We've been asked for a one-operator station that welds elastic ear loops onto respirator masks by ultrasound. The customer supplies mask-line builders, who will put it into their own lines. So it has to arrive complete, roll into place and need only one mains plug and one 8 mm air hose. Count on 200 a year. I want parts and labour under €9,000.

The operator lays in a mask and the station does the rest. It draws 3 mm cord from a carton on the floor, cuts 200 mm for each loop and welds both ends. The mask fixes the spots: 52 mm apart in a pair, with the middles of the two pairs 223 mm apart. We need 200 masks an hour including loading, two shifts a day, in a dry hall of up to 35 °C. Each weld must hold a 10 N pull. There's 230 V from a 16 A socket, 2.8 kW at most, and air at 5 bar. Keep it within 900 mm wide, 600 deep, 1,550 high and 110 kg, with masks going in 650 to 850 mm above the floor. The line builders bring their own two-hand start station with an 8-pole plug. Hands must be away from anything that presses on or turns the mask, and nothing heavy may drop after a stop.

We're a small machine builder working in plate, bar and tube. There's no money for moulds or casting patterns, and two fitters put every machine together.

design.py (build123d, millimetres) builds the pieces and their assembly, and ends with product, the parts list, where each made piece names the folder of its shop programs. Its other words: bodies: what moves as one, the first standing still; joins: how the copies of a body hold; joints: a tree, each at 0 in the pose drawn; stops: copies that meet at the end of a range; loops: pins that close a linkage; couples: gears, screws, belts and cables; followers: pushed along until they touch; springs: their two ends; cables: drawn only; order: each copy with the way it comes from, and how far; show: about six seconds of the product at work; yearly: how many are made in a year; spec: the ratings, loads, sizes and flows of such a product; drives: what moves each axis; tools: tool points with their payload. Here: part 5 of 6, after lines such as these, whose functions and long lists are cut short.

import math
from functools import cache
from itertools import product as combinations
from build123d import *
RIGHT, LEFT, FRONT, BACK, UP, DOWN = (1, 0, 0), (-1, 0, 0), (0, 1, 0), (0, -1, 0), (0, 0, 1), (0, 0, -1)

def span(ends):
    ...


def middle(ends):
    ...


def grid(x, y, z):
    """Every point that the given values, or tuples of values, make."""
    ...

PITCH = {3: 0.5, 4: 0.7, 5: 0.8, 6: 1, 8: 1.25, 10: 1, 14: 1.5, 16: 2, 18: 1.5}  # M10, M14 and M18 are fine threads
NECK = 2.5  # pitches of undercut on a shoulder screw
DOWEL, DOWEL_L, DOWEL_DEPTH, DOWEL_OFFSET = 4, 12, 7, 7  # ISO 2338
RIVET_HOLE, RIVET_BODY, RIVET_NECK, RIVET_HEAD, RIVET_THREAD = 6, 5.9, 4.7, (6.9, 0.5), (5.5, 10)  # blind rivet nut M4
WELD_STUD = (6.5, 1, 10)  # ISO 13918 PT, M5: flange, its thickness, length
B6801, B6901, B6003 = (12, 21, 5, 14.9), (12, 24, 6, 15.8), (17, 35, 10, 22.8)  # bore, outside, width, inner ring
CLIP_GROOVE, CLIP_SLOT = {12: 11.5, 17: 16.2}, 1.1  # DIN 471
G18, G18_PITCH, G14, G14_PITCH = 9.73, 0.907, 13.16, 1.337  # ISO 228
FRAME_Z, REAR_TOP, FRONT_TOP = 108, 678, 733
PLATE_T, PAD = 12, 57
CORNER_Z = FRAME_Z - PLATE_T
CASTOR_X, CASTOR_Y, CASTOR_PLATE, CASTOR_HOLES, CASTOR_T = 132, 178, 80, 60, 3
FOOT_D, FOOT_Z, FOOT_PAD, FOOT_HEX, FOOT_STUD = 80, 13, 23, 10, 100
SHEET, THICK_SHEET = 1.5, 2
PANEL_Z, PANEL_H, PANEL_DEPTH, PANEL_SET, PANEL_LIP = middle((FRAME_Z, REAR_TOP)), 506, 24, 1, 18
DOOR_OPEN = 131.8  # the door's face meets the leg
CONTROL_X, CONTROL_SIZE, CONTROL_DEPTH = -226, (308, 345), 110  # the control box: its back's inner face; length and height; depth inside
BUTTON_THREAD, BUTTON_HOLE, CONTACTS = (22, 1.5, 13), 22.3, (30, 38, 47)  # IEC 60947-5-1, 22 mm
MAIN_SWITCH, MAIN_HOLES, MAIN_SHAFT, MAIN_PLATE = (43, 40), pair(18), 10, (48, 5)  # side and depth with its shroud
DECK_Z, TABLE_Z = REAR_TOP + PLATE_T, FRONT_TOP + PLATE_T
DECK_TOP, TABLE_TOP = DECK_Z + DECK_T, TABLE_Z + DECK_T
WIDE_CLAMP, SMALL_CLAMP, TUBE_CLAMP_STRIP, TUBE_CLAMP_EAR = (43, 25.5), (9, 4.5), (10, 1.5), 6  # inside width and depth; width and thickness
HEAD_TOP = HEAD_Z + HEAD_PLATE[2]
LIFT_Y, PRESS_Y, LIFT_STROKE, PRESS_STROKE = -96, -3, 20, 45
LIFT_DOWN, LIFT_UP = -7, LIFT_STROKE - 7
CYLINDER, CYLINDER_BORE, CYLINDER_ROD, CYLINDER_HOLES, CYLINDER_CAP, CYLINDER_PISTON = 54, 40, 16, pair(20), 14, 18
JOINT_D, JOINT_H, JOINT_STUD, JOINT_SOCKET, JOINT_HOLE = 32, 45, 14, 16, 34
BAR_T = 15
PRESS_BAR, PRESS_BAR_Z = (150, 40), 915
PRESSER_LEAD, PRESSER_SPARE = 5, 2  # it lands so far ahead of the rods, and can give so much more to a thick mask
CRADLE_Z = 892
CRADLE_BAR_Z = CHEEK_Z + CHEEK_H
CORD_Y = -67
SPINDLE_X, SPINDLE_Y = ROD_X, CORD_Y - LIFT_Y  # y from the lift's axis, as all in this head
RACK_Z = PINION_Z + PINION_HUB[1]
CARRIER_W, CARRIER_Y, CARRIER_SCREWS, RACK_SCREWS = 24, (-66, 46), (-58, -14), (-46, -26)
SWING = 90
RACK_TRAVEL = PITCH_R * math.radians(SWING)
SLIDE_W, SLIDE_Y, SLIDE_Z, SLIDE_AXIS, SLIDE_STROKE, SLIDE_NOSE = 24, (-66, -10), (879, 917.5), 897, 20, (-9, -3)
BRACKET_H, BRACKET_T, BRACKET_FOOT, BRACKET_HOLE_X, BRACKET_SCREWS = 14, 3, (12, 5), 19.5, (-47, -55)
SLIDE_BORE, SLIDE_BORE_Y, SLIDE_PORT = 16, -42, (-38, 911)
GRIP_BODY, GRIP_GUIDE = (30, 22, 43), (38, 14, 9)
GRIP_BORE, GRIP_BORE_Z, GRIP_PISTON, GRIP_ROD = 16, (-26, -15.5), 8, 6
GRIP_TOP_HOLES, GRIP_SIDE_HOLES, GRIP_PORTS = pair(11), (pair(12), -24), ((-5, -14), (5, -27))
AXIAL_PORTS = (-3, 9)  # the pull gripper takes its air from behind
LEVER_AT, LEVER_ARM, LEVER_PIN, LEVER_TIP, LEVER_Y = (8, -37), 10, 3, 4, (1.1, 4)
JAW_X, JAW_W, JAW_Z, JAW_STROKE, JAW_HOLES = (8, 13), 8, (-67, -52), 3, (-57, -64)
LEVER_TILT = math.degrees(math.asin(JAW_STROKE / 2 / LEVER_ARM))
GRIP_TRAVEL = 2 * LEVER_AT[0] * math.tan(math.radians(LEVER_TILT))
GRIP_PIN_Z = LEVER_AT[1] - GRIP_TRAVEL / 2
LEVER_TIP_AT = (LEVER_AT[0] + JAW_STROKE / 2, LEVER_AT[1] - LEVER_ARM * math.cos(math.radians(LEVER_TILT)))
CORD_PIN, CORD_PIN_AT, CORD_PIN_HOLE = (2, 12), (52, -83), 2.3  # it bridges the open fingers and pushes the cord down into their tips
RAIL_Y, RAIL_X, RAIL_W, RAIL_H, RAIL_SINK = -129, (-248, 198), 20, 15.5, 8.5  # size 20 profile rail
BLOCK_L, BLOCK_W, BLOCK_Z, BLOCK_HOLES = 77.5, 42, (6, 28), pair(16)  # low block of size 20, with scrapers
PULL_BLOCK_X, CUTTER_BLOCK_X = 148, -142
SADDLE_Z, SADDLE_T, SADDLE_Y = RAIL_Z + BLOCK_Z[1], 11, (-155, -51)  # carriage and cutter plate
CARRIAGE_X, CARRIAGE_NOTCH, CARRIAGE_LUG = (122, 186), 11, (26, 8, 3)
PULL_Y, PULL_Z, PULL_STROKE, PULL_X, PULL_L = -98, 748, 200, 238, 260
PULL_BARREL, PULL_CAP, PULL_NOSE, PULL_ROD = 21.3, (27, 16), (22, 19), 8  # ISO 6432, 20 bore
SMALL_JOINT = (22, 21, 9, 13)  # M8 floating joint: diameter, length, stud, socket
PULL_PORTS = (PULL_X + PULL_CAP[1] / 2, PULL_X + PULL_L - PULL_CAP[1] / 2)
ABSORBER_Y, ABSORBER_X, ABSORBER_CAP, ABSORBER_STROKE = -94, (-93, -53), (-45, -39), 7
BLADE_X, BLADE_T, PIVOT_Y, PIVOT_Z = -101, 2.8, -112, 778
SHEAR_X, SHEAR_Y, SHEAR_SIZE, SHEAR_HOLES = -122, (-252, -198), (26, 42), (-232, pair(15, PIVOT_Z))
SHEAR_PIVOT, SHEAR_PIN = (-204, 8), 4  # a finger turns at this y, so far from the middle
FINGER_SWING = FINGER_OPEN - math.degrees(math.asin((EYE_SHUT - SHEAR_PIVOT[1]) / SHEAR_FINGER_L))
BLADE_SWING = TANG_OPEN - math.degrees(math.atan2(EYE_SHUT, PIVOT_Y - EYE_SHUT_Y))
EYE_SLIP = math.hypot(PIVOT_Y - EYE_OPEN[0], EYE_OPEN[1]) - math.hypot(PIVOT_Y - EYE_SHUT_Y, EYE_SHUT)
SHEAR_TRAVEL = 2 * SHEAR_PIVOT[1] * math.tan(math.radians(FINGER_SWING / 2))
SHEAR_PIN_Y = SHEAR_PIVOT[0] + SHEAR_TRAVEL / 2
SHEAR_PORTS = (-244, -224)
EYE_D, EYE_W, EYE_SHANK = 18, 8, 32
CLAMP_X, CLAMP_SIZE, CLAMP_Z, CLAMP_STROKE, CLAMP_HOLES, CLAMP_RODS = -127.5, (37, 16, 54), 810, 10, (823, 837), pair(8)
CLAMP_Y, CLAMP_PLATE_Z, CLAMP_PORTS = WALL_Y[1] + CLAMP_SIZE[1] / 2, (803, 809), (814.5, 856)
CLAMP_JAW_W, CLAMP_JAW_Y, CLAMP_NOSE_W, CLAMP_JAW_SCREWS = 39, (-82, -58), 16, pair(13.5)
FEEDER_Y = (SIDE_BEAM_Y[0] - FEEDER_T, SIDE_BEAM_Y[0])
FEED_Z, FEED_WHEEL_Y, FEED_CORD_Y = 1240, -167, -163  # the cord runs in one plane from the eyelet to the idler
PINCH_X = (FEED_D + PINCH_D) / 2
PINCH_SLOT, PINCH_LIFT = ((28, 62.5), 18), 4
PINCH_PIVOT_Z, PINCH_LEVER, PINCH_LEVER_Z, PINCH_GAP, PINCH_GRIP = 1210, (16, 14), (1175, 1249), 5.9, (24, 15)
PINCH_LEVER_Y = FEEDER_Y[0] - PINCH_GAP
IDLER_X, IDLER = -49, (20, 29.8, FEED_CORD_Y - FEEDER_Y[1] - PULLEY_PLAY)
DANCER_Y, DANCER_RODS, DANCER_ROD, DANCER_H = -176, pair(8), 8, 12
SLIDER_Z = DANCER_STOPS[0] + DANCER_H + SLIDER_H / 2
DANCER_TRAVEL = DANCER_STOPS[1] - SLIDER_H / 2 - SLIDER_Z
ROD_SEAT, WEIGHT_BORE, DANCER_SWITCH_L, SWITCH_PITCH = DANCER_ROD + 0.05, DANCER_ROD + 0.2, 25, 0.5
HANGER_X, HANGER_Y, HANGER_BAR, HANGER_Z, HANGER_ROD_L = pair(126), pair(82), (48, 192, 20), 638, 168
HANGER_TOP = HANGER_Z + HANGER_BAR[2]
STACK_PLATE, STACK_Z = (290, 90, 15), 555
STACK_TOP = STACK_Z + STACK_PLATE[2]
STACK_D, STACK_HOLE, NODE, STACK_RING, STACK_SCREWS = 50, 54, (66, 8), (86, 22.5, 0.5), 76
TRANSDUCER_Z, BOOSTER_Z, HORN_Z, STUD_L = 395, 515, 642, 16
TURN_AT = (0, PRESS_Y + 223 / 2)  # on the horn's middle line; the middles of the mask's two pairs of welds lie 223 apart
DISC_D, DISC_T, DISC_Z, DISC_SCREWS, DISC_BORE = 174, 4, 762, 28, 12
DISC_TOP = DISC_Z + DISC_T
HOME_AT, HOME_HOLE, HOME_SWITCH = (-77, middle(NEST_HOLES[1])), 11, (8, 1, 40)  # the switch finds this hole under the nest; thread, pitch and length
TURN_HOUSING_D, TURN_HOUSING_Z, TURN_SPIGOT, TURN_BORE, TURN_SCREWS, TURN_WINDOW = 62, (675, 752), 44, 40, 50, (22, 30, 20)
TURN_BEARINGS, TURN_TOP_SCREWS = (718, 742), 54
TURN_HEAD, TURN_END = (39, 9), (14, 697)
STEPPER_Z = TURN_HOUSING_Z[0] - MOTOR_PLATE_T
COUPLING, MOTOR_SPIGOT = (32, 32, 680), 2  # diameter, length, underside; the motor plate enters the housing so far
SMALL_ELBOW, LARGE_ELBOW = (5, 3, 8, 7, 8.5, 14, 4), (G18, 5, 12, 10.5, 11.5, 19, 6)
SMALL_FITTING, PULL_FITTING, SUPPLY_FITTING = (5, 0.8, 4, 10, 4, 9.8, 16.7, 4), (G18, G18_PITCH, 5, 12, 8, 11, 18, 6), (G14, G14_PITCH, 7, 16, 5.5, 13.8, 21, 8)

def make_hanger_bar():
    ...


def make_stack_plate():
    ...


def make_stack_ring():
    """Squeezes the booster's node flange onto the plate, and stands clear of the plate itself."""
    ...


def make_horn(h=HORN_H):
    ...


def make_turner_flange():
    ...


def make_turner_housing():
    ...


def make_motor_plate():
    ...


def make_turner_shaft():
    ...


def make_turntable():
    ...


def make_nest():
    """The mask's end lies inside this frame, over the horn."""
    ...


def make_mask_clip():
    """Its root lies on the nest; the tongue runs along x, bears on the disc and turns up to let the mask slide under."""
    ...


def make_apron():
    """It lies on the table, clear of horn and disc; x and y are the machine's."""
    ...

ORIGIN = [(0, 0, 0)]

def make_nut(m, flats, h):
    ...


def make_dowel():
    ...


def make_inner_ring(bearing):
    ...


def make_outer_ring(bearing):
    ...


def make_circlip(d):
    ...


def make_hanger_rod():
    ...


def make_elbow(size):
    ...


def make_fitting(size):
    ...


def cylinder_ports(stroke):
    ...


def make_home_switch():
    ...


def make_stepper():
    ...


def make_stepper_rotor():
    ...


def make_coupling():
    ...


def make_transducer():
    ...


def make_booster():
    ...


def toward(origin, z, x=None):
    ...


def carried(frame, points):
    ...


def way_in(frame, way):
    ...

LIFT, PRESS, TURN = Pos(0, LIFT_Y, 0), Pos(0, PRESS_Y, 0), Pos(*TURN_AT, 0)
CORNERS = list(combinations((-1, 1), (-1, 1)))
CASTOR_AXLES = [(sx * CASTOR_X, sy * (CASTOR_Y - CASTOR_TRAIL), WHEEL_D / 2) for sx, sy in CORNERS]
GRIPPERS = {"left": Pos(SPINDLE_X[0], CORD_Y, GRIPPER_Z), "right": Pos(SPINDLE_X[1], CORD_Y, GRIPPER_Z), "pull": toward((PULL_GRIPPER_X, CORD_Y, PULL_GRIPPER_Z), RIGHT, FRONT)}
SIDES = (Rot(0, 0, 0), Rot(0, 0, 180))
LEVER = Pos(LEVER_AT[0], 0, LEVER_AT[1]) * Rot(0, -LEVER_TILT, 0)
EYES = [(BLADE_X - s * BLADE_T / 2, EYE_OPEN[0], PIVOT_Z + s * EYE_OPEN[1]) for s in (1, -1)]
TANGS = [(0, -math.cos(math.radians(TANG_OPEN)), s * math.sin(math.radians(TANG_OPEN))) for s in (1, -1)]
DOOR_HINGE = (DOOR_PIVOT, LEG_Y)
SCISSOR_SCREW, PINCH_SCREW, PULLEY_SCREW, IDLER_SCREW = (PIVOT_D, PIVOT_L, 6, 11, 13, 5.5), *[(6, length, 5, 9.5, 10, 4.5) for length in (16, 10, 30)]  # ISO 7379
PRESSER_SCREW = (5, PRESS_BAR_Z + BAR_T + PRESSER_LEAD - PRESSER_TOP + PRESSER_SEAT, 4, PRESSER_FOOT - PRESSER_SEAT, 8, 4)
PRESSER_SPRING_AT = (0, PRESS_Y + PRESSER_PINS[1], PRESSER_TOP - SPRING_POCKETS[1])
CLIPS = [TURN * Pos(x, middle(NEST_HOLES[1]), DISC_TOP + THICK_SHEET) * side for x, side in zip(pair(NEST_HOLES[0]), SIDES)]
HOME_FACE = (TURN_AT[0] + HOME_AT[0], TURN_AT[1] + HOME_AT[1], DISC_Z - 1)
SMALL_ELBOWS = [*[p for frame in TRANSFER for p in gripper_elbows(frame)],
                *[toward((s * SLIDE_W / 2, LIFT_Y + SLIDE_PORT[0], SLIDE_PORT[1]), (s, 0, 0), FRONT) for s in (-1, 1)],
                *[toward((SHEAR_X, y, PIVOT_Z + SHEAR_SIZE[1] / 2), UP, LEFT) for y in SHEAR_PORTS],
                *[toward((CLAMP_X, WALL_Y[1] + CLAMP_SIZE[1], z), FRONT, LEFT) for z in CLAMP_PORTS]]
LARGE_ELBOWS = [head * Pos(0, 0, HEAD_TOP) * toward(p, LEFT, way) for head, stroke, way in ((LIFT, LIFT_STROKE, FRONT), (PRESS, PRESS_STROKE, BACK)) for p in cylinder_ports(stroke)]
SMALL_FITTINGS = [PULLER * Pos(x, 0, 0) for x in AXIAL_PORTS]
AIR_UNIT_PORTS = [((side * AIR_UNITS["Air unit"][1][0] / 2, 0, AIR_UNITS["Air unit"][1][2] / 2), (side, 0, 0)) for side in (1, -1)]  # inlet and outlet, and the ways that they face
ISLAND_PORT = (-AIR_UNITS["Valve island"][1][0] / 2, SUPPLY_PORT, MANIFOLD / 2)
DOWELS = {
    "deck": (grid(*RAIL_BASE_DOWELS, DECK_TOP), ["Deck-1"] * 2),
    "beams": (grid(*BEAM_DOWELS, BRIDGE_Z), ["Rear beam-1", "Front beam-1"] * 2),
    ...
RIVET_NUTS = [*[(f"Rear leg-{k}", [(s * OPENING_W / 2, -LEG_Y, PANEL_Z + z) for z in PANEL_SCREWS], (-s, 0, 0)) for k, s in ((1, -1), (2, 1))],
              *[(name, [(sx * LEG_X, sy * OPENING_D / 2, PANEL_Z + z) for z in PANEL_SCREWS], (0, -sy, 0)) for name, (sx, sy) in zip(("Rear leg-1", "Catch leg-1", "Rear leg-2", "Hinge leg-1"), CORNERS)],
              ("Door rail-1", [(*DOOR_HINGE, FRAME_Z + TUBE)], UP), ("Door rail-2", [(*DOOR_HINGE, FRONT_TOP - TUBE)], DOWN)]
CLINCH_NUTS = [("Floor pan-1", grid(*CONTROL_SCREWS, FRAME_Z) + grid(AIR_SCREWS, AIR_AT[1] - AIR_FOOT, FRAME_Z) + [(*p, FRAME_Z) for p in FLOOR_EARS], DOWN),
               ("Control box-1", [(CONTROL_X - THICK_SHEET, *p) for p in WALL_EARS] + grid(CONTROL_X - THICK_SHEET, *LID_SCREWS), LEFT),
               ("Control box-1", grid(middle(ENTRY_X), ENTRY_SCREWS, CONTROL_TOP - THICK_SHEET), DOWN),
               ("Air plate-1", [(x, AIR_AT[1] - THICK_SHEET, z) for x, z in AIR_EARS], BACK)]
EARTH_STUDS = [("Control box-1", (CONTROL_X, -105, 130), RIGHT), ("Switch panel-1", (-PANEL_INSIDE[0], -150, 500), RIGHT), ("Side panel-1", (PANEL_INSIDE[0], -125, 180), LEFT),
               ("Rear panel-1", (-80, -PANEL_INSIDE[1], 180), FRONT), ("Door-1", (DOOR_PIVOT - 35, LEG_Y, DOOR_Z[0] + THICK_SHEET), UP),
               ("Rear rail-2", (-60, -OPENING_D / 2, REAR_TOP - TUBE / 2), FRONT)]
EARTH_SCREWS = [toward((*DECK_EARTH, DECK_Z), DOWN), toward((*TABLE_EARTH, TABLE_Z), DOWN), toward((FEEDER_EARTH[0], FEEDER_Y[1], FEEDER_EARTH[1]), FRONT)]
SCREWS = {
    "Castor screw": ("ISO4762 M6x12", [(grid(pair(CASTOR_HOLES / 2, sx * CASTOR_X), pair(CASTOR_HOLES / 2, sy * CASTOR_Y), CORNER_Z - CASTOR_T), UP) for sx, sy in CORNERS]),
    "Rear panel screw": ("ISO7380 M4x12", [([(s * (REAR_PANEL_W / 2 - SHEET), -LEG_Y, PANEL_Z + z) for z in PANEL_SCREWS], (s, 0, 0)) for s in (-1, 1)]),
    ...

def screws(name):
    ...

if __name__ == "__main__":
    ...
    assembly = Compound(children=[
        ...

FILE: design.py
        *[PRESS * Pos(x, 0, HANGER_Z) * make_hanger_bar() for x in HANGER_X],  # Hanger bar
        *[PRESS * Pos(x, 0, HANGER_TOP) * make_hanger_rod() for x in HANGER_X],  # Hanger rod
        *[Pos(p) * make_nut(16, 24, 8) for p in grid(HANGER_X, PRESS_Y, (HANGER_Z - 8, STACK_TOP, STACK_Z - 8))],  # Hanger nut
        PRESS * Pos(0, 0, STACK_Z) * make_stack_plate(),  # Stack plate-1
        PRESS * Pos(0, 0, STACK_TOP + STACK_RING[2]) * make_stack_ring(),  # Stack ring-1
        PRESS * Pos(0, 0, TRANSDUCER_Z) * make_transducer(),  # Transducer-1
        PRESS * Pos(0, 0, BOOSTER_Z) * make_booster(),  # Booster-1
        PRESS * Pos(0, 0, HORN_Z) * make_horn(),  # Horn-1
        TURN * Pos(0, 0, FRONT_TOP) * make_turner_flange(),  # Turner flange-1
        TURN * Pos(0, 0, TURN_HOUSING_Z[0]) * make_turner_housing(),  # Turner housing-1
        TURN * Pos(0, 0, STEPPER_Z) * make_motor_plate(),  # Motor plate-1
        TURN * Pos(0, 0, STEPPER_Z) * make_stepper(),  # Stepper motor-1
        TURN * Pos(0, 0, STEPPER_Z) * make_stepper_rotor(),  # Stepper rotor-1
        TURN * Pos(0, 0, COUPLING[2]) * make_coupling(),  # Coupling-1
        TURN * Pos(0, 0, TURN_END[1]) * make_turner_shaft(),  # Turner shaft-1
        *[TURN * Pos(0, 0, z) * make_outer_ring(B6003) for z in TURN_BEARINGS],  # Turner bearing outer
        *[TURN * Pos(0, 0, z) * make_inner_ring(B6003) for z in TURN_BEARINGS],  # Turner bearing inner
        TURN * Pos(0, 0, TURN_BEARINGS[0] - 1.05) * make_circlip(17),  # Turner circlip-1
        TURN * Pos(0, 0, DISC_Z) * make_turntable(),  # Turntable-1
        TURN * Pos(0, 0, DISC_TOP) * make_nest(),  # Nest-1
        *[place * make_mask_clip() for place in CLIPS],  # Mask clip
        Pos(0, 0, TABLE_TOP) * make_apron(),  # Apron-1
        Pos(HOME_FACE) * make_home_switch(),  # Home switch-1
        *[place * make_elbow(SMALL_ELBOW) for place in SMALL_ELBOWS],  # Small elbow
        *[place * make_elbow(LARGE_ELBOW) for place in LARGE_ELBOWS],  # Large elbow
        *[toward((x, PULL_Y + PULL_CAP[0] / 2, PULL_Z), FRONT) * make_fitting(PULL_FITTING) for x in PULL_PORTS],  # Straight fitting
        *[place * make_fitting(SMALL_FITTING) for place in SMALL_FITTINGS],  # Small fitting
        *[Pos(x, y, z - DOWEL_L / 2) * make_dowel() for points, _ in DOWELS.values() for x, y, z in points],  # Dowel pin
        *screws("Castor screw"),  # Castor screw
        *screws("Rear panel screw"),  # Rear panel screw
        *screws("Side panel screw"),  # Side panel screw
        *screws("Door screw, thread lock"),  # Door screw, thread lock
        *screws("Catch screw"),  # Catch screw
        *screws("Main switch screw"),  # Main switch screw
        *screws("Floor screw"),  # Floor screw
        *screws("Control box screw"),  # Control box screw
        *screws("Lid screw"),  # Lid screw
        *screws("Entry strip screw"),  # Entry strip screw
        *screws("Air plate screw"),  # Air plate screw
        *screws("Air unit screw"),  # Air unit screw
        *screws("Wall unit screw"),  # Wall unit screw
        *screws("Floor unit screw"),  # Floor unit screw
        *screws("Earth stud screw"),  # Earth stud screw
        *screws("Earth screw"),  # Earth screw
        *screws("Fan screw"),  # Fan screw
        *screws("Deck screw"),  # Deck screw
        *screws("Tube clamp screw"),  # Tube clamp screw
        *screws("Table screw"),  # Table screw
        *screws("Rear post screw"),  # Rear post screw
        *screws("Front post screw"),  # Front post screw
        *screws("Rear hanger screw"),  # Rear hanger screw
        *screws("Front hanger screw"),  # Front hanger screw
        *screws("Hanger bar screw"),  # Hanger bar screw
        *screws("Stack ring screw"),  # Stack ring screw
        *screws("Turner screw"),  # Turner screw
        *screws("Turner flange screw"),  # Turner flange screw
        *screws("Motor plate screw"),  # Motor plate screw
        *screws("Stepper screw"),  # Stepper screw
        *screws("Turntable screw"),  # Turntable screw
        *screws("Nest screw, thread lock"),  # Nest screw, thread lock
        *screws("Apron screw"),  # Apron screw
        *screws("Rear beam screw"),  # Rear beam screw
        *screws("Front beam screw"),  # Front beam screw
        *screws("Side beam screw"),  # Side beam screw
        *screws("Cylinder plate screw"),  # Cylinder plate screw
        *screws("Cylinder screw"),  # Cylinder screw
        *screws("Bush screw"),  # Bush screw
        *screws("Lift shaft screw, thread lock"),  # Lift shaft screw, thread lock
        *screws("Press shaft screw, thread lock"),  # Press shaft screw, thread lock
        *screws("Pressure rod screw, thread lock"),  # Pressure rod screw, thread lock
        *screws("Cradle bar screw"),  # Cradle bar screw
        *screws("Cradle base screw"),  # Cradle base screw
        *screws("Housing screw"),  # Housing screw
        *screws("Bracket screw"),  # Bracket screw
        *screws("Slide screw"),  # Slide screw
        *screws("Carrier screw"),  # Carrier screw
        *screws("Rack screw"),  # Rack screw
        *screws("Stop block screw"),  # Stop block screw
        *screws("Stop screw, thread lock"),  # Stop screw, thread lock
        *screws("Pinion screw, thread lock"),  # Pinion screw, thread lock
        *screws("Spindle screw, thread lock"),  # Spindle screw, thread lock
        *screws("Finger screw"),  # Finger screw
        *screws("Rail base screw"),  # Rail base screw
        *screws("Rail screw"),  # Rail screw
        *screws("Rail stop screw"),  # Rail stop screw
        *screws("Carriage screw"),  # Carriage screw
        *screws("Pull gripper screw"),  # Pull gripper screw
        *screws("Cylinder foot screw"),  # Cylinder foot screw
        *screws("Guard screw"),  # Guard screw
        *screws("Seat screw"),  # Seat screw
        *screws("Former screw"),  # Former screw
        *screws("Cutter plate screw"),  # Cutter plate screw
        *screws("Lock screw"),  # Lock screw
        *screws("Lock tie screw"),  # Lock tie screw
        *screws("Wall screw"),  # Wall screw
        *screws("Mount screw"),  # Mount screw
        *screws("Pivot post screw"),  # Pivot post screw
        *screws("Angular gripper screw"),  # Angular gripper screw
        *screws("Clamp cylinder screw"),  # Clamp cylinder screw
        *screws("Upper jaw screw"),  # Upper jaw screw
        *screws("Cord guide screw"),  # Cord guide screw
        *screws("Feeder screw"),  # Feeder screw
        *screws("Feed motor screw"),  # Feed motor screw
        *screws("Feed wheel screw, thread lock"),  # Feed wheel screw, thread lock
        *screws("Axle screw"),  # Axle screw
        *screws("Spring screw, thread lock"),  # Spring screw, thread lock
        *screws("Feed switch screw"),  # Feed switch screw
        *screws("Tab screw"),  # Tab screw
        *screws("Arm screw"),  # Arm screw
        *screws("Arm clamp screw"),  # Arm clamp screw
        *screws("Dancer head screw"),  # Dancer head screw
        *screws("Dancer set screw"),  # Dancer set screw
    ])


# ---- The product
def made(material, finish, **more):
    return {"material": material, "finish": finish, **more}


def bought(name, material, finish, grams, *threads):
    return {"bought": name, "material": material, "finish": finish, "grams": grams, **({"threads": [t for some in threads for t in some]} if threads else {})}


def thread(d, points, way, length, male=False, pitch=None):
    return [{"male": male, "d": d, "pitch": pitch or PITCH[d], "from": list(p), "to": [a + length * b for a, b in zip(p, way)]} for p in points]


def shoulder_screw(size):
    d, length, m, end = size[:4]
    return bought(f"shoulder screw {d} x {length}, M{m}, {'ISO 7379, ' * (m > 4)}12.9, set with thread lock", "alloy steel 12.9", "blackened steel", round(length * d * d / 78, 1), thread(m, [(0, 0, -NECK * PITCH[m])], DOWN, end - NECK * PITCH[m], True))


def compact_unit(name, stroke, bar_top, grams):
    unit, shoulder = f"compact air cylinder 40 x {stroke}, through rod with stroke nut, magnetic piston, 528 N at 5 bar", bar_top + JOINT_H - HEAD_TOP
    return {f"{name} cylinder": bought(unit, "aluminium", "#1470b0 paint" if name == "Press" else "#6474d8 paint", grams, thread(6, grid(CYLINDER_HOLES, CYLINDER_HOLES, 0), UP, 16),
                                       thread(G18, cylinder_ports(stroke), RIGHT, 6, pitch=G18_PITCH)),
            f"{name} rod": bought(unit, "steel", "#10a0e8 paint", grams * 0.9, thread(14, [(0, 0, shoulder)], DOWN, JOINT_SOCKET, True))}


def fitting(name, size, grams):
    d, pitch, length = size[:3]
    return bought(name, "brass", "nickel", grams, thread(d, ORIGIN, DOWN, length, True, pitch))


def button_thread(male):
    d, pitch, length = BUTTON_THREAD
    return thread(d, [(0, 0, 0 if male else -SHEET)], DOWN, length, male, pitch)


ALU, STEEL, C45, SHEET_STEEL, STAINLESS = "aluminium 6061-T6", "mild steel S235", "steel C45", "steel DC01", "stainless steel 304"
GREY, PALE, LILAC, BRIGHT, YELLOW = "#b4b4b6 paint", "#cfcfcf aluminium", "#a4a8c4 aluminium", "#dcdcf0 steel", "#d8d400 aluminium"
GRIPPER = "parallel gripper air cylinder, 16 bore, 6 stroke, 34 N a jaw at 5 bar"
ANGULAR = "angular gripper air cylinder, 20 bore, 132 N at the piston at 5 bar"
SLIDE = "slide air cylinder 16 x 20, 100 N at 5 bar"
TWIN = "twin-rod air cylinder 6 x 10, 28 N at 5 bar"
ROUND = "round air cylinder 20 x 200, magnetic piston, 157 N at 5 bar"
RAIL = "profile rail 20, 446 long, with two carriage blocks, 10.3 kN"
CASTOR = "swivel castor, top plate 80 x 80, 75 x 38 polyurethane, 100 kg"
DAMPER = "shock absorber M10 x 1, 7 stroke, spring return"
GEAR_MOTOR = "induction gear motor 230 V 6 W with capacitor and thermal cut-out, frame 60, 15:1, 90 rpm, 0.5 N m"
STEPPER_MOTOR = "closed-loop stepper motor NEMA 34, 112 long, 8 N m holding, 6 A, with encoder and index"

PIECES = {
    **{name: made(STEEL, GREY) for name in ("Rear leg", "Hinge leg", "Rear rail", "Door rail", "Side rail", "Upper rail", "Stub", "Pad", "Door rebate")},
    "Catch leg": made(STEEL, GREY, folder="hinge_leg"),
    "Corner plate": made(STEEL, GREY, threads=thread(16, ORIGIN, UP, PLATE_T)),
    **{name: made(SHEET_STEEL, GREY) for name in ("Rear panel", "Side panel", "Switch panel", "Switch tray", "Door", "Floor pan")},
    **{name: made(SHEET_STEEL, "zinc steel") for name in ("Control box", "Control lid", "Air plate")},
    "Window": made("acrylic", "clear"),
    **{name: made("polycarbonate", "clear") for name in ("Guard", "Guard rest")},
    **{name: made("phosphor bronze", "#d89020 bronze") for name in ("Door bush", "Thrust bush", "Pivot sleeve")},
    **{name: made(ALU, LILAC) for name in ("Table", "Rear beam", "Front beam", "Side beam")},
    **{name: made(ALU, PALE) for name in (
        "Deck", "Presser", "Cradle base", "Bearing plate", "Slide bracket", "Stop block", "Rail base", "Rail stop", "Carriage", "Foot spacer", "Absorber seat", "Cutter plate", "Cutter lock",
        "Scissor mount", "Pivot post", "Clamp wall", "Pinch wheel", "Pinch lever", "Lever spacer", "Dancer weight", "Cord guide", "Guide arm", "Dancer head", "Lower dancer stop",
        "Stack plate", "Stack ring", "Turner flange", "Turner housing", "Motor plate")},
    **{name: made(C45, BRIGHT) for name in ("Rear post", "Front post")},
    **{name: made(C45, "nickel") for name in ("Rear hanger", "Front hanger", "Press bar", "Right finger", "Left finger", "Right pull finger", "Left pull finger",
                                              "Upper clamp plate", "Lower clamp plate")},
    **{name: made("stainless steel 303", "stainless steel") for name in ("Spindle", "Pinch axle", "Turner shaft", "Spool rod", "Dancer rod")},
    **{name: made(C45, "blackened steel") for name in ("Pinion", "Rack")},
    **{name: made(STAINLESS, "stainless steel") for name in ("Cord former", "Eyelet tab", "Bridge eyelet")},
    **{name: made(ALU, YELLOW) for name in ("Cradle bar", "Cheek")},
    "Hanger bar": made(ALU, PALE, threads=thread(16, ORIGIN, UP, HANGER_BAR[2])),
    "Cylinder plate": made(ALU, "#78b820 aluminium"),
    "Guide shaft": made("hardened shaft steel", "blackened steel"),
    "Pressure rod": made(C45, "#e86838 paint"),
    "Bearing housing": made(ALU, "#20d878 aluminium"),
    "Rack carrier": made(ALU, "#08c0c8 aluminium"),
    "Cylinder foot": made(C45, "#1060e0 paint"),
    "Scissor blade": made("tool steel O1", "ground steel"),
    "Feeder plate": made(ALU, "#c49c60 aluminium"),
    "Feed wheel": made(ALU, "#b0b848 aluminium"),
    **{name: made("spring steel", "spring steel") for name in ("Pinch spring", "Presser spring")},
    "Upper dancer stop": made(ALU, "#50b850 aluminium", folder="lower_dancer_stop"),
    "Idler": made("acetal (POM)", "white plastic"),
    "Dancer pulley": made("acetal (POM)", "black plastic"),
    "Horn": made("aluminium 7075-T6", "aluminium"),
    "Turntable": made(ALU, "#88e078 aluminium"),
    "Nest": made(SHEET_STEEL, "blackened steel"),
    "Mask clip": made("stainless spring steel 301", "stainless steel", flexible=True),
    "Apron": made("PA12", "#a4a8c4 plastic"),

    "Levelling foot": bought("levelling foot M16 x 100, pad 80, 800 kg", "steel", "#e0e000 paint", 420, thread(16, [(0, 0, FOOT_PAD + FOOT_HEX)], UP, FOOT_STUD - FOOT_HEX, True)),
    "Foot nut": {"bought": "ISO4032 M16", "finish": "#e0e000 paint"},
    "Castor plate": bought(CASTOR, "steel", BRIGHT, 160),
    "Castor fork": bought(CASTOR, "steel", BRIGHT, 220),
    "Castor wheel": bought(CASTOR, "polyurethane", "#686a78 plastic", 150),
    "Window tape": bought("double-sided foam tape 5 x 1", "foam", "grey foam", 8),
    "Door catch": bought("magnetic push catch, 30 N", "ABS", "black plastic", 15),
    "Valve island": bought("valve island, nine 5/2 solenoid valves 24 V 2.5 W with diodes, throttles and silencers, three with double pilot check valves", "aluminium", "aluminium", 1450,
                           thread(G14, [ISLAND_PORT], RIGHT, 9, pitch=G14_PITCH)),
    "Air unit": bought("filter regulator G1/4 with gauge and 24 V soft-start and dump valve", "aluminium", "dark grey paint", 480,
                       *[thread(G14, [port], tuple(-v for v in way), 9, pitch=G14_PITCH) for port, way in AIR_UNIT_PORTS]),
    "Drain grommet": bought("push-fit rubber grommet with a conical lip, for a 12 mm hole in 2 mm sheet, bore 8", "rubber", "black rubber", 1),
    "Lid standoff": bought(f"hexagon spacer M4 x {CONTROL_DEPTH}, male and female", "steel", "zinc steel", 36, thread(4, ORIGIN, DOWN, 6, True), thread(4, [(0, 0, CONTROL_DEPTH)], DOWN, 10)),
    "Entry strip": bought("membrane cable entry plate with strain relief, IP54", "PA6", "grey plastic", 130),
    "Main switch": bought("main switch, two poles, 250 V 20 A, with terminal shroud", "PA6", "dark grey plastic", 110, thread(4, grid(MAIN_HOLES, MAIN_HOLES, -SHEET), DOWN, 12)),
    "Main switch handle": bought("lockable rotary handle, 48 x 48, holes 36 x 36", "PA6", "red plastic", 35),
    "Stop button": bought("latching mushroom head 40 for an emergency stop, 22 mm, turn to release", "PA6", "red plastic", 30, button_thread(True)),
    "Stop contacts": bought("emergency stop switch block, two break contacts, 24 V", "PA6", "dark grey plastic", 28, button_thread(False)),
    "Reset button": bought("flush push head, 22 mm", "PA6", "blue plastic", 14, button_thread(True)),
    "Reset contact": bought("push switch block, one make contact, 24 V", "PA6", "dark grey plastic", 20, button_thread(False)),
    "Safety relay": bought("safety controller 24 V 4 W for emergency stop, monitored reset and two-hand start, four safe outputs", "PC-ABS", "yellow plastic", 260),
    "Controller": bought("programmable controller 24 V 8 W, 16 inputs, 14 transistor outputs", "PC-ABS", "light grey plastic", 400),
    "Stepper driver": bought("closed-loop stepper driver, 230 V in, 6 A, with current limit and safe torque off", "aluminium", "black paint", 600),
    "Breaker": bought("circuit breaker, two poles, C16, the mains fuse", "PA6", "white plastic", 210),
    "Branch breaker": bought("circuit breaker, two poles, C6, the fuse of the small loads", "PA6", "white plastic", 210),
    "Contactor": bought("safety contactor 25 A, four poles and mirror contact, coil 24 V", "PA6", "dark grey plastic", 330),
    "Feed relay": bought("solid state motor relay 230 V 3 A with DC brake and 1 A fuse, input 24 V", "PA6", "black plastic", 60),
    "Power supply": bought("enclosed power supply 230 V to 24 V 75 W", "aluminium", "aluminium", 300),
    "Generator": bought("ultrasonic generator 20 kHz 2000 W, 230 V, closed case with its own fan", "steel", "light grey paint", 4200),
    "Mains inlet": bought("keyed mains inlet socket 250 V 16 A, with earth stud", "PA6", "black plastic", 40),
    "Pendant socket": bought("keyed circular socket, 8 poles, for the two-hand start and its stop button", "zinc", "nickel", 25),
    "Air inlet": bought("bulkhead push-in fitting, 8 tube", "brass", "nickel", 30),
    "Fan": bought("axial fan 120 x 120 x 38, 24 V 6 W", "PBT", "black plastic", 260),
    "Fan guard": bought("wire finger guard, 120 frame", "steel", "zinc steel", 35),
    **{name: bought("earth terminal bar, 10 ways", "brass", "brass", 75) for name in ("Earth bar", "Bonding bar")},
    "Lug washer": bought("toothed lock washer DIN 6798 A, M4", "spring steel", "zinc steel", 0.2),
    "Lock washer": {"bought": "ISO7089 M5"},
    "Cord pin": {"bought": "ISO2338 {}x{}".format(*CORD_PIN)},
    "Presser bush": bought("sintered bronze plain bush 5 x 7 x 15, oil-filled", "sintered bronze", "bronze", 2),
    "Presser screw": shoulder_screw(PRESSER_SCREW),
    "Earth stud": bought("weld stud M5 x 10, ISO 13918 PT, steel 4.8, copper plated", STEEL, "copper plated steel", 1.5, thread(5, [(0, 0, WELD_STUD[1])], UP, WELD_STUD[2] - WELD_STUD[1], True)),
    "Rivet nut": bought("blind rivet nut M4, reduced head, sheet 0.5-3, steel", "zinc steel", "zinc steel", 1.1, thread(4, [(0, 0, -RIVET_THREAD[0])], DOWN, span(RIVET_THREAD))),
    "Clinch nut": {"bought": "CLINCH M4"},
    **{f"{side} cable tie": {**bought("cable tie 4.8 x 200, nylon, 220 N", "pa66", "natural white nylon", 1.5), "flexible": True} for side in ("Left", "Right")},
    **{f"{name} tube clamp": bought(f"saddle cable clamp with foam liner, {size[0]} wide", "steel", "zinc steel", grams) for name, size, grams in (("Wide", WIDE_CLAMP, 14), ("Small", SMALL_CLAMP, 4))},
    "Dowel pin": {"bought": f"ISO2338 {DOWEL}x{DOWEL_L}"},
    "Fan nut": {"bought": "ISO4032 M4"},
    "Toothed washer": bought("toothed lock washer DIN 6798 A, M5", "spring steel", "zinc steel", 0.3),
    "Earth nut": {"bought": "ISO4032 M5"},
    "Ball bush": bought("linear ball bush 20 x 32 x 80, long, round flange, 1400 N", "bearing steel", "#b010d8 paint", 260),
    **compact_unit("Lift", LIFT_STROKE, CRADLE_BAR_Z + BAR_T, 330),
    **compact_unit("Press", PRESS_STROKE, PRESS_BAR_Z + BAR_T, 450),
    "Reed switch": bought("reed switch 24 V with spring clip, 4 mm groove", "PA6", "black plastic", 2),
    "Floating joint": bought("floating joint M14 x 1.5, set with thread lock", "steel", "blackened steel", 190, thread(14, ORIGIN, DOWN, JOINT_STUD, True), thread(14, [(0, 0, JOINT_H)], DOWN, JOINT_SOCKET + 2)),
    "Slide cylinder": bought(SLIDE, "aluminium", "#0810a0 paint", 130, thread(3, grid(-SLIDE_W / 2, BRACKET_SCREWS, 0), RIGHT, SLIDE_W),
                             *[thread(5, [(-way[0] * SLIDE_W / 2, SLIDE_PORT[0], SLIDE_PORT[1] - SLIDE_AXIS)], way, 4) for way in (LEFT, RIGHT)]),
    "Slide table": bought(SLIDE, "aluminium", "#0808b8 paint", 70, thread(4, grid(0, CARRIER_SCREWS, RACK_Z - SLIDE_AXIS), DOWN, 8)),
    "Transfer gripper": bought(GRIPPER, "aluminium", "#20c8c0 aluminium", 85, thread(4, grid(GRIP_TOP_HOLES, 0, 0), DOWN, 9), thread(5, [(x, GRIP_BODY[1] / 2, z) for x, z in GRIP_PORTS], BACK, 3.5)),
    "Pull gripper": bought(GRIPPER, "aluminium", "#78a8d0 aluminium", 85, thread(5, grid(AXIAL_PORTS, 0, 0), DOWN, 6)),
    "Gripper piston": bought(GRIPPER, "stainless steel", "stainless steel", 12),
    "Gripper lever": bought(GRIPPER, "hardened steel", "blackened steel", 2),
    "Gripper jaw": bought(GRIPPER, "hardened steel", "ground steel", 10, thread(3, grid(JAW_X[0], 0, JAW_HOLES), RIGHT, span(JAW_X))),
    "Angular gripper": bought(ANGULAR, "aluminium", "#78a8d0 aluminium", 130, thread(5, [(0, y - SHEAR_PIVOT[0], SHEAR_SIZE[1] / 2) for y in SHEAR_PORTS], DOWN, 3.5)),
    "Angular gripper piston": bought(ANGULAR, "stainless steel", "stainless steel", 25),
    "Angular gripper arm": bought(ANGULAR, "hardened steel", "ground steel", 22),
    "Rod end": bought("rod end M6, male, 32 long, self-lubricating ball of bore 6, its nuts set with thread lock", "steel", "#d010c8 paint", 14, thread(6, [(-EYE_D / 2 - 1, 0, 0)], LEFT, EYE_SHANK - EYE_D / 2 - 1, True)),
    "Rod end nut, thread lock": {"bought": "ISO4035 M6"},
    "Wave washer": {"bought": "DIN137 M8"},
    "Scissor pivot": shoulder_screw(SCISSOR_SCREW),
    "Lever pivot": shoulder_screw(PINCH_SCREW),
    "Pulley pivot": shoulder_screw(PULLEY_SCREW),
    "Idler pivot": shoulder_screw(IDLER_SCREW),
    "Clamp cylinder": bought(TWIN, "aluminium", "#78a8d0 aluminium", 75, thread(5, [(0, CLAMP_SIZE[1] / 2, z - CLAMP_Z) for z in CLAMP_PORTS], BACK, 3.5)),
    "Clamp rods": bought(TWIN, "stainless steel", "stainless steel", 18, thread(3, grid(CLAMP_JAW_SCREWS, 0, CLAMP_PLATE_Z[0] - CLAMP_Z), UP, span(CLAMP_PLATE_Z))),
    "Profile rail": bought(RAIL, "bearing steel", "blackened steel", 930),
    "Rail block": bought(RAIL, "bearing steel", "#08b008 paint", 240, thread(5, grid(BLOCK_HOLES, BLOCK_HOLES, BLOCK_Z[1]), DOWN, 8)),
    "Pull cylinder": bought(ROUND, "stainless steel 304 and aluminium", "#2878e0 paint", 204, thread(PULL_NOSE[0], ORIGIN, DOWN, PULL_NOSE[1], True, 1.5),
                            thread(G18, [(PULL_CAP[0] / 2, 0, x - PULL_X) for x in PULL_PORTS], LEFT, 6, pitch=G18_PITCH)),
    "Pull rod": bought(ROUND, "stainless steel", "chrome", 125, thread(8, [(0, 0, CARRIAGE_X[1] + SMALL_JOINT[1] - SMALL_JOINT[3] + 1 - PULL_X)], UP, 20, True)),
    "Pull reed switch": bought("reed switch 24 V for a band clip", "PA6", "#2058a0 plastic", 5),
    "Switch band": {**bought("band clip for a reed switch, 21 mm barrel", "stainless spring steel 301", "stainless steel", 3), "flexible": True},
    "Nose nut": bought("cylinder nose nut M22 x 1.5", "steel", "#2890f0 paint", 18, thread(PULL_NOSE[0], ORIGIN, UP, 6, pitch=1.5)),
    "Pull joint": bought("floating joint M8, set with thread lock", "steel", "blackened steel", 50, thread(8, ORIGIN, DOWN, SMALL_JOINT[2], True), thread(8, [(0, 0, SMALL_JOINT[1])], DOWN, SMALL_JOINT[3])),
    "Pull rod nut": {"bought": "ISO4035 M8"},
    "Shock absorber": bought(DAMPER, "steel", "blackened steel", 18, thread(10, [(0, 0, ABSORBER_X[0])], UP, span(ABSORBER_X), True)),
    "Absorber plunger": bought(DAMPER, "steel", "blackened steel", 3),
    "Absorber nut": {"bought": "ISO4035 M10x1"},
    "Feed motor": bought(GEAR_MOTOR, "aluminium", "#e03028 paint", 950),
    "Feed motor shaft": bought(GEAR_MOTOR, "steel", "ground steel", 50),
    "Dancer switch": bought("inductive switch M5 x 0.5, 24 V, 1.5 mm on any metal, set with thread lock", "stainless steel", "stainless steel", 5, thread(5, ORIGIN, DOWN, DANCER_SWITCH_L, True, SWITCH_PITCH)),
    "Home switch": bought("inductive switch M8 x 1, 24 V, 2 mm on any metal, set with thread lock", "stainless steel", "stainless steel", 12, thread(HOME_SWITCH[0], ORIGIN, DOWN, HOME_SWITCH[2], True, HOME_SWITCH[1])),
    "Feed switch": bought("inductive switch 12 x 12 x 27, 24 V, 4 mm on any metal", "PA6", "black plastic", 8),
    "Cable bush": bought("cable bush for an 8 mm hole, bore 6.4", "PA6", "black plastic", 0.4),
    "Hanger rod": {"bought": f"ROD M16x{HANGER_ROD_L}"},
    "Hanger nut": {"bought": "ISO4035 M16"},
    "Transducer": bought("ultrasonic transducer 20 kHz 2000 W, in an earthed case with a coaxial socket", "piezo ceramic, steel and aluminium", "aluminium", 1100, thread(18, [(0, 0, BOOSTER_Z - TRANSDUCER_Z)], DOWN, STUD_L + 3)),
    "Booster": bought("ultrasonic booster 20 kHz, 1:1.5, studs M18 x 1.5", "aluminium", "aluminium", 680, thread(18, ORIGIN, DOWN, STUD_L, True), thread(18, [(0, 0, HORN_Z - BOOSTER_Z)], UP, STUD_L, True)),
    "Stepper motor": bought(STEPPER_MOTOR, "steel and aluminium", "#909090 paint", 2500),
    "Stepper rotor": bought(STEPPER_MOTOR, "steel", "ground steel", 1300),
    "Coupling": bought("bellows coupling 32 x 32, clamp hubs, bores 14, 10 N m, 0.2 offset", "aluminium", "aluminium", 55),
    **{f"{name} bearing {side}": {"bought": f"BEARING {size}"} for name, size in (("Spindle", 6801), ("Pinch", 6901), ("Turner", 6003)) for side in ("outer", "inner")},
    **{f"{name} circlip": bought(f"shaft circlip DIN 471 {d} x 1, groove {CLIP_GROOVE[d]} x 1.1", "spring steel", "blackened spring steel", d / 20) for name, d in (("Spindle", 12), ("Pinch", 12), ("Turner", 17))},
    "Small elbow": bought("push-in elbow M5, 4 mm tube, compact", "brass", "nickel", 3, thread(5, ORIGIN, DOWN, SMALL_ELBOW[1], True)),
    "Large elbow": bought("push-in elbow G1/8, 6 mm tube, compact", "brass", "nickel", 9, thread(G18, ORIGIN, DOWN, LARGE_ELBOW[1], True, G18_PITCH)),
    "Straight fitting": fitting("push-in fitting G1/8, 6 mm tube, short", PULL_FITTING, 7),
    "Small fitting": fitting("push-in fitting M5, 4 mm tube", SMALL_FITTING, 5),
    "Supply fitting": fitting("push-in fitting G1/4, 8 mm tube", SUPPLY_FITTING, 16),
    **{name: {"bought": size} for name, (size, _) in SCREWS.items()},
}
for piece_name, piece in PIECES.items():
    if "bought" not in piece:
        piece.setdefault("folder", piece_name.lower().replace(" ", "_"))


def copies(name, *numbers):
    """The numbered copies of a piece; of a set of screws, all."""
    return [f"{name}-{k}" for k in numbers or range(1, 1 + (sum(len(points) for points, _ in SCREWS[name][1]) if name in SCREWS else 1))]


def every(*names):
    return [copy for name in names for copy in copies(name)]


def put(some, way=UP, travel=60, **more):
    return [{"put": every(some) if isinstance(some, str) and some[0] != "@" else [some] if isinstance(some, str) else some, **({} if more else {"from": way, "travel": travel}), **more}]


def in_turn(names, way=UP, travel=60):
    return [step for name in names for step in put(name, way, travel)]


def fasten(name, *which, beyond=None):
    """One step for each set of these screws; beyond is the rest of the way for those inside the cabinet."""
    size, sets = SCREWS[name]
    steps, first = [], 1
    for k, (points, way) in enumerate(sets):
        if not which or k in which:
            some, travel = copies(name, *range(first, first + len(points))), int(size.split("x")[1]) + 10
            steps += put(some, path=[tuple(-travel * v for v in way), *beyond]) if beyond else put(some, tuple(-v for v in way), travel)
        first += len(points)
    return steps


def dowels(name):
    return [f"Dowel pin-{k}" for k, place in enumerate((key for key, (points, _) in DOWELS.items() for _ in points), 1) if place == name]


def nut_sets(name, sets):
    """Each set of nuts: the piece that holds it, its copies and the way that they face."""
    numbers = iter(range(1, 100))
    return [(holder, [f"{name}-{next(numbers)}" for _ in points], way) for holder, points, way in sets]


def earth_stud(k):
    return [step for copy in (f"Earth stud-{k}", f"Toothed washer-{k + 1}", f"Earth nut-{k + 1}") for step in put([copy], EARTH_STUDS[k - 1][2], 15)]


def earthed(k):
    """A sheet with its earth stud, washer and nut."""
    return put([EARTH_STUDS[k - 1][0]]) + earth_stud(k)


def earth_screw(k):
    return put([f"Lug washer-{k}"], way_in(EARTH_SCREWS[k - 1], UP), 15) + fasten("Earth screw", k - 1)


def group(name, *steps):
    return [{"group": name, "steps": [step for some in steps for step in some]}]


def bearing(name, k):
    return [f"{name} bearing outer-{k}", f"{name} bearing inner-{k}"]


def hinge(name, on, at, axis, limits=None, **more):
    return {"name": name, "type": "hinge", "on": on, "moves": more.pop("moves", name), "at": at, "axis": axis, **({"range": limits} if limits else {}), **more}


def slide(name, on, at, axis, limits, **more):
    return {**hinge(name, on, at, axis, limits, **more), "type": "slide"}


# Each gripper: the body that carries it, its case, and what is screwed to its two jaws.
GRIPPER_PARTS = {
    "left": ("left turn", "Transfer gripper-1", (["Right finger-1", "Cord pin-1", *copies("Finger screw", 1, 2)], ["Left finger-1", *copies("Finger screw", 3, 4)])),
    "right": ("right turn", "Transfer gripper-2", (["Right finger-2", "Cord pin-2", *copies("Finger screw", 5, 6)], ["Left finger-2", *copies("Finger screw", 7, 8)])),
    "pull": ("pull", "Pull gripper-1", (["Right pull finger-1", *copies("Finger screw", 9, 10)], ["Left pull finger-1", *copies("Finger screw", 11, 12)])),
}
BODIES = {
    "frame": ["Deck-1"],
    "door": every("Door", "Window tape", "Window") + ["Earth stud-5", "Toothed washer-6", "Earth nut-6"],
    **{f"castor {part} {k}": [f"Castor {part}-{k}"] for k in (1, 2, 3, 4) for part in ("fork", "wheel")},
    "press": every("Press rod", "Press bar", "Press shaft screw, thread lock", "Pressure rod screw, thread lock") + copies("Pressure rod", 1, 2) + copies("Presser bush", 1, 2) + copies("Guide shaft", 3, 4)
    + ["Floating joint-2"],
    "presser": ["Presser-1", *copies("Presser screw", 1, 2)],
    "lift": every("Lift rod", "Floating joint", "Cradle bar", "Cradle base", "Bearing plate", "Slide cylinder", "Stop block", "Lift shaft screw, thread lock", "Cradle bar screw", "Cradle base screw",
                  "Housing screw", "Bracket screw", "Slide screw", "Stop block screw", "Stop screw, thread lock") + copies("Spindle bearing outer", 1, 2, 3, 4) + copies("Small elbow", 5, 6)
    + dowels("cradle") + dowels("cheeks") + [copy for name in ("Guide shaft", "Cheek", "Bearing housing", "Slide bracket") for copy in copies(name, 1, 2)],
    "racks": every("Slide table", "Rack carrier", "Carrier screw", "Rack screw") + copies("Rack", 1, 2),
    **{f"{side} turn": [f"{name}-{k}" for name in ("Spindle", "Spindle circlip", "Pinion", "Pinion screw, thread lock", "Transfer gripper")]
       + [copy for name in ("Spindle bearing inner", "Spindle screw, thread lock", "Small elbow") for copy in copies(name, 2 * k - 1, 2 * k)] for k, side in ((1, "left"), (2, "right"))},
    "pull": every("Pull rod", "Pull joint", "Pull rod nut", "Carriage", "Carriage screw", "Pull gripper", "Pull gripper screw") + ["Rail block-2"] + copies("Small fitting", 1, 2),
    "absorber": ["Absorber plunger-1"],
    "clamp": every("Clamp rods", "Upper clamp plate", "Upper jaw screw"),
    "cut": ["Angular gripper piston-1"],
    "feed": every("Feed motor shaft", "Feed wheel", "Feed wheel screw, thread lock"),
    "pinch lever": every("Pinch lever", "Pinch axle", "Axle screw", "Pinch circlip") + copies("Pinch bearing inner", 1, 2),
    "pinch wheel": ["Pinch wheel-1"] + copies("Pinch bearing outer", 1, 2),
    "dancer": every("Dancer weight", "Pulley pivot"),
    "dancer pulley": ["Dancer pulley-1"],
    "idler": ["Idler-1"],
    "mask turn": every("Stepper rotor", "Coupling", "Turner shaft", "Turner circlip", "Turntable", "Turntable screw", "Nest", "Nest screw, thread lock") + copies("Turner bearing inner", 1, 2)
    + copies("Mask clip", 1, 2),
}

JOINTS = [
    slide("press", "frame", (0, PRESS_Y, HEAD_TOP), UP, [0, PRESS_STROKE]),
    slide("presser", "press", PRESSER_SPRING_AT, UP, [-PRESSER_LEAD, PRESSER_SPARE], after={"press": PRESS_STROKE}),
    slide("lift", "frame", (0, LIFT_Y, HEAD_TOP), UP, [LIFT_DOWN, LIFT_UP]),
    slide("racks", "lift", (0, LIFT_Y + SLIDE_BORE_Y, SLIDE_AXIS), FRONT, [0, RACK_TRAVEL]),
    hinge("left turn", "lift", (SPINDLE_X[0], CORD_Y, CRADLE_Z), UP, [0, SWING]),
    hinge("right turn", "lift", (SPINDLE_X[1], CORD_Y, CRADLE_Z), DOWN, [0, SWING]),
    slide("pull", "frame", (PULL_BLOCK_X, RAIL_Y, SADDLE_Z), LEFT, [0, PULL_STROKE], after={"lift": LIFT_UP}),
    slide("absorber", "frame", (ABSORBER_X[1], ABSORBER_Y, PULL_Z), LEFT, [0, ABSORBER_STROKE]),
    slide("clamp", "frame", (CLAMP_X, CLAMP_Y, CLAMP_Z), DOWN, [0, CLAMP_STROKE]),
    slide("cut", "frame", (SHEAR_X, SHEAR_PIN_Y, PIVOT_Z), BACK, [0, SHEAR_TRAVEL]),
    hinge("feed", "frame", (0, FEEDER_Y[0], FEED_Z), FRONT),
    hinge("pinch lever", "frame", (PINCH_X, PINCH_LEVER_Y, PINCH_PIVOT_Z), FRONT, [0, math.degrees(math.asin(PINCH_LIFT / (FEED_Z - PINCH_PIVOT_Z)))]),
    hinge("pinch wheel", "pinch lever", (PINCH_X, FEED_WHEEL_Y, FEED_Z), FRONT),
    slide("dancer", "frame", (0, DANCER_Y, SLIDER_Z), UP, [0, DANCER_TRAVEL], holds_by="load"),
    hinge("dancer pulley", "dancer", (0, FEED_CORD_Y, SLIDER_Z), FRONT),
    hinge("idler", "frame", (IDLER_X, FEED_CORD_Y, FEED_Z), FRONT),
    hinge("mask turn", "frame", (*TURN_AT, TABLE_Z), UP, [0, 180], after={"press": PRESS_STROKE}),
    hinge("door", "frame", (*DOOR_HINGE, PANEL_Z), DOWN, [0, DOOR_OPEN], holds_by="hand"),  # the catch's magnet holds it shut
    *[hinge(f"castor fork {k}", "frame", (sx * CASTOR_X, sy * CASTOR_Y, CORNER_Z - CASTOR_T), UP) for k, (sx, sy) in enumerate(CORNERS, 1)],
    *[hinge(f"castor wheel {k}", f"castor fork {k}", axle, RIGHT) for k, axle in enumerate(CASTOR_AXLES, 1)],
]
LOOPS, GRIPPER_UNITS = [], {}
for k, (name, (carrier, case_copy, fingers)) in enumerate(GRIPPER_PARTS.items()):
    BODIES[f"{name} grip"] = [f"Gripper piston-{k + 1}"]
    JOINTS.append(slide(f"{name} grip", carrier, *carried(GRIPPERS[name], [(0, 0, GRIP_BORE_Z[0])]), way_in(GRIPPERS[name], UP), [0, GRIP_TRAVEL]))
    GRIPPER_UNITS[name] = [case_copy, f"Gripper piston-{k + 1}", *copies("Gripper lever", 2 * k + 1, 2 * k + 2), *copies("Gripper jaw", 2 * k + 1, 2 * k + 2)]
    for j, side in enumerate(SIDES):
        frame, lever, jaw = GRIPPERS[name] * side, f"{name} lever {j + 1}", f"{name} jaw {j + 1}"
        pivot, pin, tip = carried(frame, [(u, middle(LEVER_Y), v) for u, v in (LEVER_AT, (0, GRIP_PIN_Z), LEVER_TIP_AT)])
        BODIES[lever], BODIES[jaw] = [f"Gripper lever-{2 * k + j + 1}"], [f"Gripper jaw-{2 * k + j + 1}", *fingers[j]]
        JOINTS += [hinge(lever, carrier, pivot, way_in(frame, FRONT), [0, 2 * LEVER_TILT]), slide(jaw, carrier, tip, way_in(frame, LEFT), [0, JAW_STROKE])]
        LOOPS += [{"between": [lever, f"{name} grip"], "type": "slot", "at": pin, "axis": way_in(frame, FRONT), "along": way_in(frame * LEVER, RIGHT)},
                  {"between": [jaw, lever], "type": "slot", "at": tip, "axis": way_in(frame, FRONT), "along": way_in(frame, UP)}]
for k, (name, s) in enumerate((("upper", 1), ("lower", -1))):
    arm, blade, eye, fork = f"{name} arm", f"{name} blade", f"{name} rod end", math.radians(FINGER_SWING / 2)
    BODIES.update({arm: [f"Angular gripper arm-{k + 1}"], blade: [f"Scissor blade-{k + 1}"], eye: [f"Rod end-{k + 1}", f"Pivot sleeve-{k + 1}", *copies("Rod end nut, thread lock", 2 * k + 1, 2 * k + 2)]})
    JOINTS += [hinge(arm, "frame", (SHEAR_X, SHEAR_PIVOT[0], PIVOT_Z + s * SHEAR_PIVOT[1]), (-s, 0, 0), [0, FINGER_SWING]),
               hinge(blade, "frame", (EYES[k][0], PIVOT_Y, PIVOT_Z), (s, 0, 0), [0, BLADE_SWING]),
               slide(eye, blade, EYES[k], tuple(-v for v in TANGS[k]), [0, EYE_SLIP])]
    LOOPS += [{"between": [arm, "cut"], "type": "slot", "at": (SHEAR_X + s * 3.3, SHEAR_PIN_Y, PIVOT_Z), "axis": RIGHT, "along": (0, math.sin(fork), -s * math.cos(fork))},
              {"between": [arm, eye], "at": (SHEAR_X, *EYES[k][1:]), "axis": RIGHT}]

WELDS = [("Rear leg-1", "Corner plate-1"), ("Catch leg-1", "Corner plate-2"), ("Rear leg-2", "Corner plate-3"), ("Hinge leg-1", "Corner plate-4"),
         ("Door rebate-1", "Catch leg-1"), ("Switch tray-1", "Switch panel-1"),
         *[(rail, f"Corner plate-{k}") for k, (sx, sy) in enumerate(CORNERS, 1) for rail in (f"Side rail-{2 + sx}", "Door rail-1" if sy > 0 else "Rear rail-1")],
         *[(f"Rear rail-{k}", f"Rear leg-{j}") for k in (1, 2) for j in (1, 2)], *[(f"Door rail-{k}", f"{name} leg-1") for k in (1, 2) for name in ("Catch", "Hinge")],
         *[weld for k, front in ((1, "Catch leg-1"), (2, "Hinge leg-1")) for weld in (
             *[(rail, end) for rail in copies("Side rail", 2 * k - 1, 2 * k) for end in (f"Rear leg-{k}", front)],
             (f"Stub-{k}", f"Side rail-{2 * k}"), (f"Upper rail-{k}", f"Stub-{k}"), (f"Upper rail-{k}", front),
             (f"Pad-{2 * k - 1}", f"Rear leg-{k}"), (f"Pad-{2 * k}", f"Side rail-{2 * k}"), (f"Pad-{2 * k + 3}", f"Stub-{k}"), (f"Pad-{2 * k + 4}", front))]]
RIVETED, CLINCHED = nut_sets("Rivet nut", RIVET_NUTS), nut_sets("Clinch nut", CLINCH_NUTS)
JOINS = [
    *[[*weld, "weld"] for weld in WELDS],  # MAG fillets
    *[[f"Earth stud-{k}", sheet, "weld"] for k, (sheet, _, _) in enumerate(EARTH_STUDS, 1)],
    *[[nut, holder, kind] for sets, kind in ((RIVETED, "crimp"), (CLINCHED, "press")) for holder, nuts, _ in sets for nut in nuts],
    *[[f"{side} cable tie-{k}", f"Front post-{j}", "tie"] for j, side in ((1, "Left"), (2, "Right")) for k in (1, 2)],
    ["Window tape-1", "Door-1", "glue"], ["Window-1", "Window tape-1", "glue"], ["Guard rest-1", "Guard-1", "glue"],
    *[[pin, piece, "press"] for name, (_, pieces) in DOWELS.items() for pin, piece in zip(dowels(name), pieces)],  # m6 in H7, drawn on size and shut in between two plates
    ["Spool rod-1", "Guide arm-1", "clamp"], ["Cable bush-1", "Feeder plate-1", "press"],
    *[[f"Presser bush-{k}", "Press bar-1", "press"] for k in (1, 2)], *[[f"Cord pin-{k}", f"Right finger-{k}", "press"] for k in (1, 2)],  # r6 and m6 in H7, drawn on size
    *[[f"Reed switch-{k}", f"{name} cylinder-1", "clamp"] for k, name in enumerate(("Lift", "Lift", "Press", "Press"), 1)],
    *[[f"Switch band-{k}", held, "clamp"] for k in (1, 2) for held in ("Pull cylinder-1", f"Pull reed switch-{k}")],
    ["Coupling-1", "Stepper rotor-1", "clamp"], ["Coupling-1", "Turner shaft-1", "clamp"],
    # The inner rings sit on k5 shafts, which are drawn on size; shoulders and circlips hold them along the axis
    *[[f"Spindle bearing {side}-{k}", f"{seat_name}-{(k + 1) // 2}", "press"] for k in (1, 2, 3, 4) for side, seat_name in (("outer", "Bearing housing"), ("inner", "Spindle"))],
    *[[f"Pinch bearing {side}-{k}", seat_name, "press"] for k in (1, 2) for side, seat_name in (("outer", "Pinch wheel-1"), ("inner", "Pinch axle-1"))],
    *[[f"Turner bearing {side}-{k}", seat_name, "press"] for k in (1, 2) for side, seat_name in (("outer", "Turner housing-1"), ("inner", "Turner shaft-1"))],
    *[[f"{name} circlip-{k}", f"{shaft}-{k}", "snap"] for name, shaft, k in (("Spindle", "Spindle", 1), ("Spindle", "Spindle", 2), ("Pinch", "Pinch axle", 1), ("Turner", "Turner shaft", 1))],
]


def transfer_unit(k, name):
    """A transfer gripper with its fingers and spindle."""
    return group(f"{name} gripper", put(GRIPPER_UNITS[name]), put([f"Spindle-{k}"]), fasten("Spindle screw, thread lock", k - 1),
                 group(f"{name} finger", put([f"Right finger-{k}"]), put([f"Cord pin-{k}"], LEFT, 15)), put(f"@{name} finger", RIGHT, 30), put([f"Left finger-{k}"], LEFT, 30),
                 fasten("Finger screw", 2 * k - 2, 2 * k - 1),
                 put(copies("Small elbow", 2 * k - 1, 2 * k), FRONT, 20))


def blade_unit(k):
    return group(f"blade {k}", put([f"Scissor blade-{k}"]), put([f"Rod end-{k}"], TANGS[k - 1], 30), put(copies("Rod end nut, thread lock", 2 * k - 1), LEFT, 30),
                 put([f"Pivot sleeve-{k}"], LEFT, 30))


def head_plate(k, name):
    return group(f"{name} plate", put([f"Cylinder plate-{k}"]), put(copies("Ball bush", 2 * k - 1, 2 * k), DOWN, 90), fasten("Bush screw", 2 * k - 2, 2 * k - 1),
                 group(f"{name} drive", put(every(f"{name} cylinder", f"{name} rod")), put(copies("Reed switch", 2 * k - 1, 2 * k), UP, 80), put(copies("Large elbow", 2 * k - 1, 2 * k), LEFT, 20)),
                 put(f"@{name} drive", UP, 90), fasten("Cylinder screw", k - 1), put([f"Floating joint-{k}"], DOWN, 60))
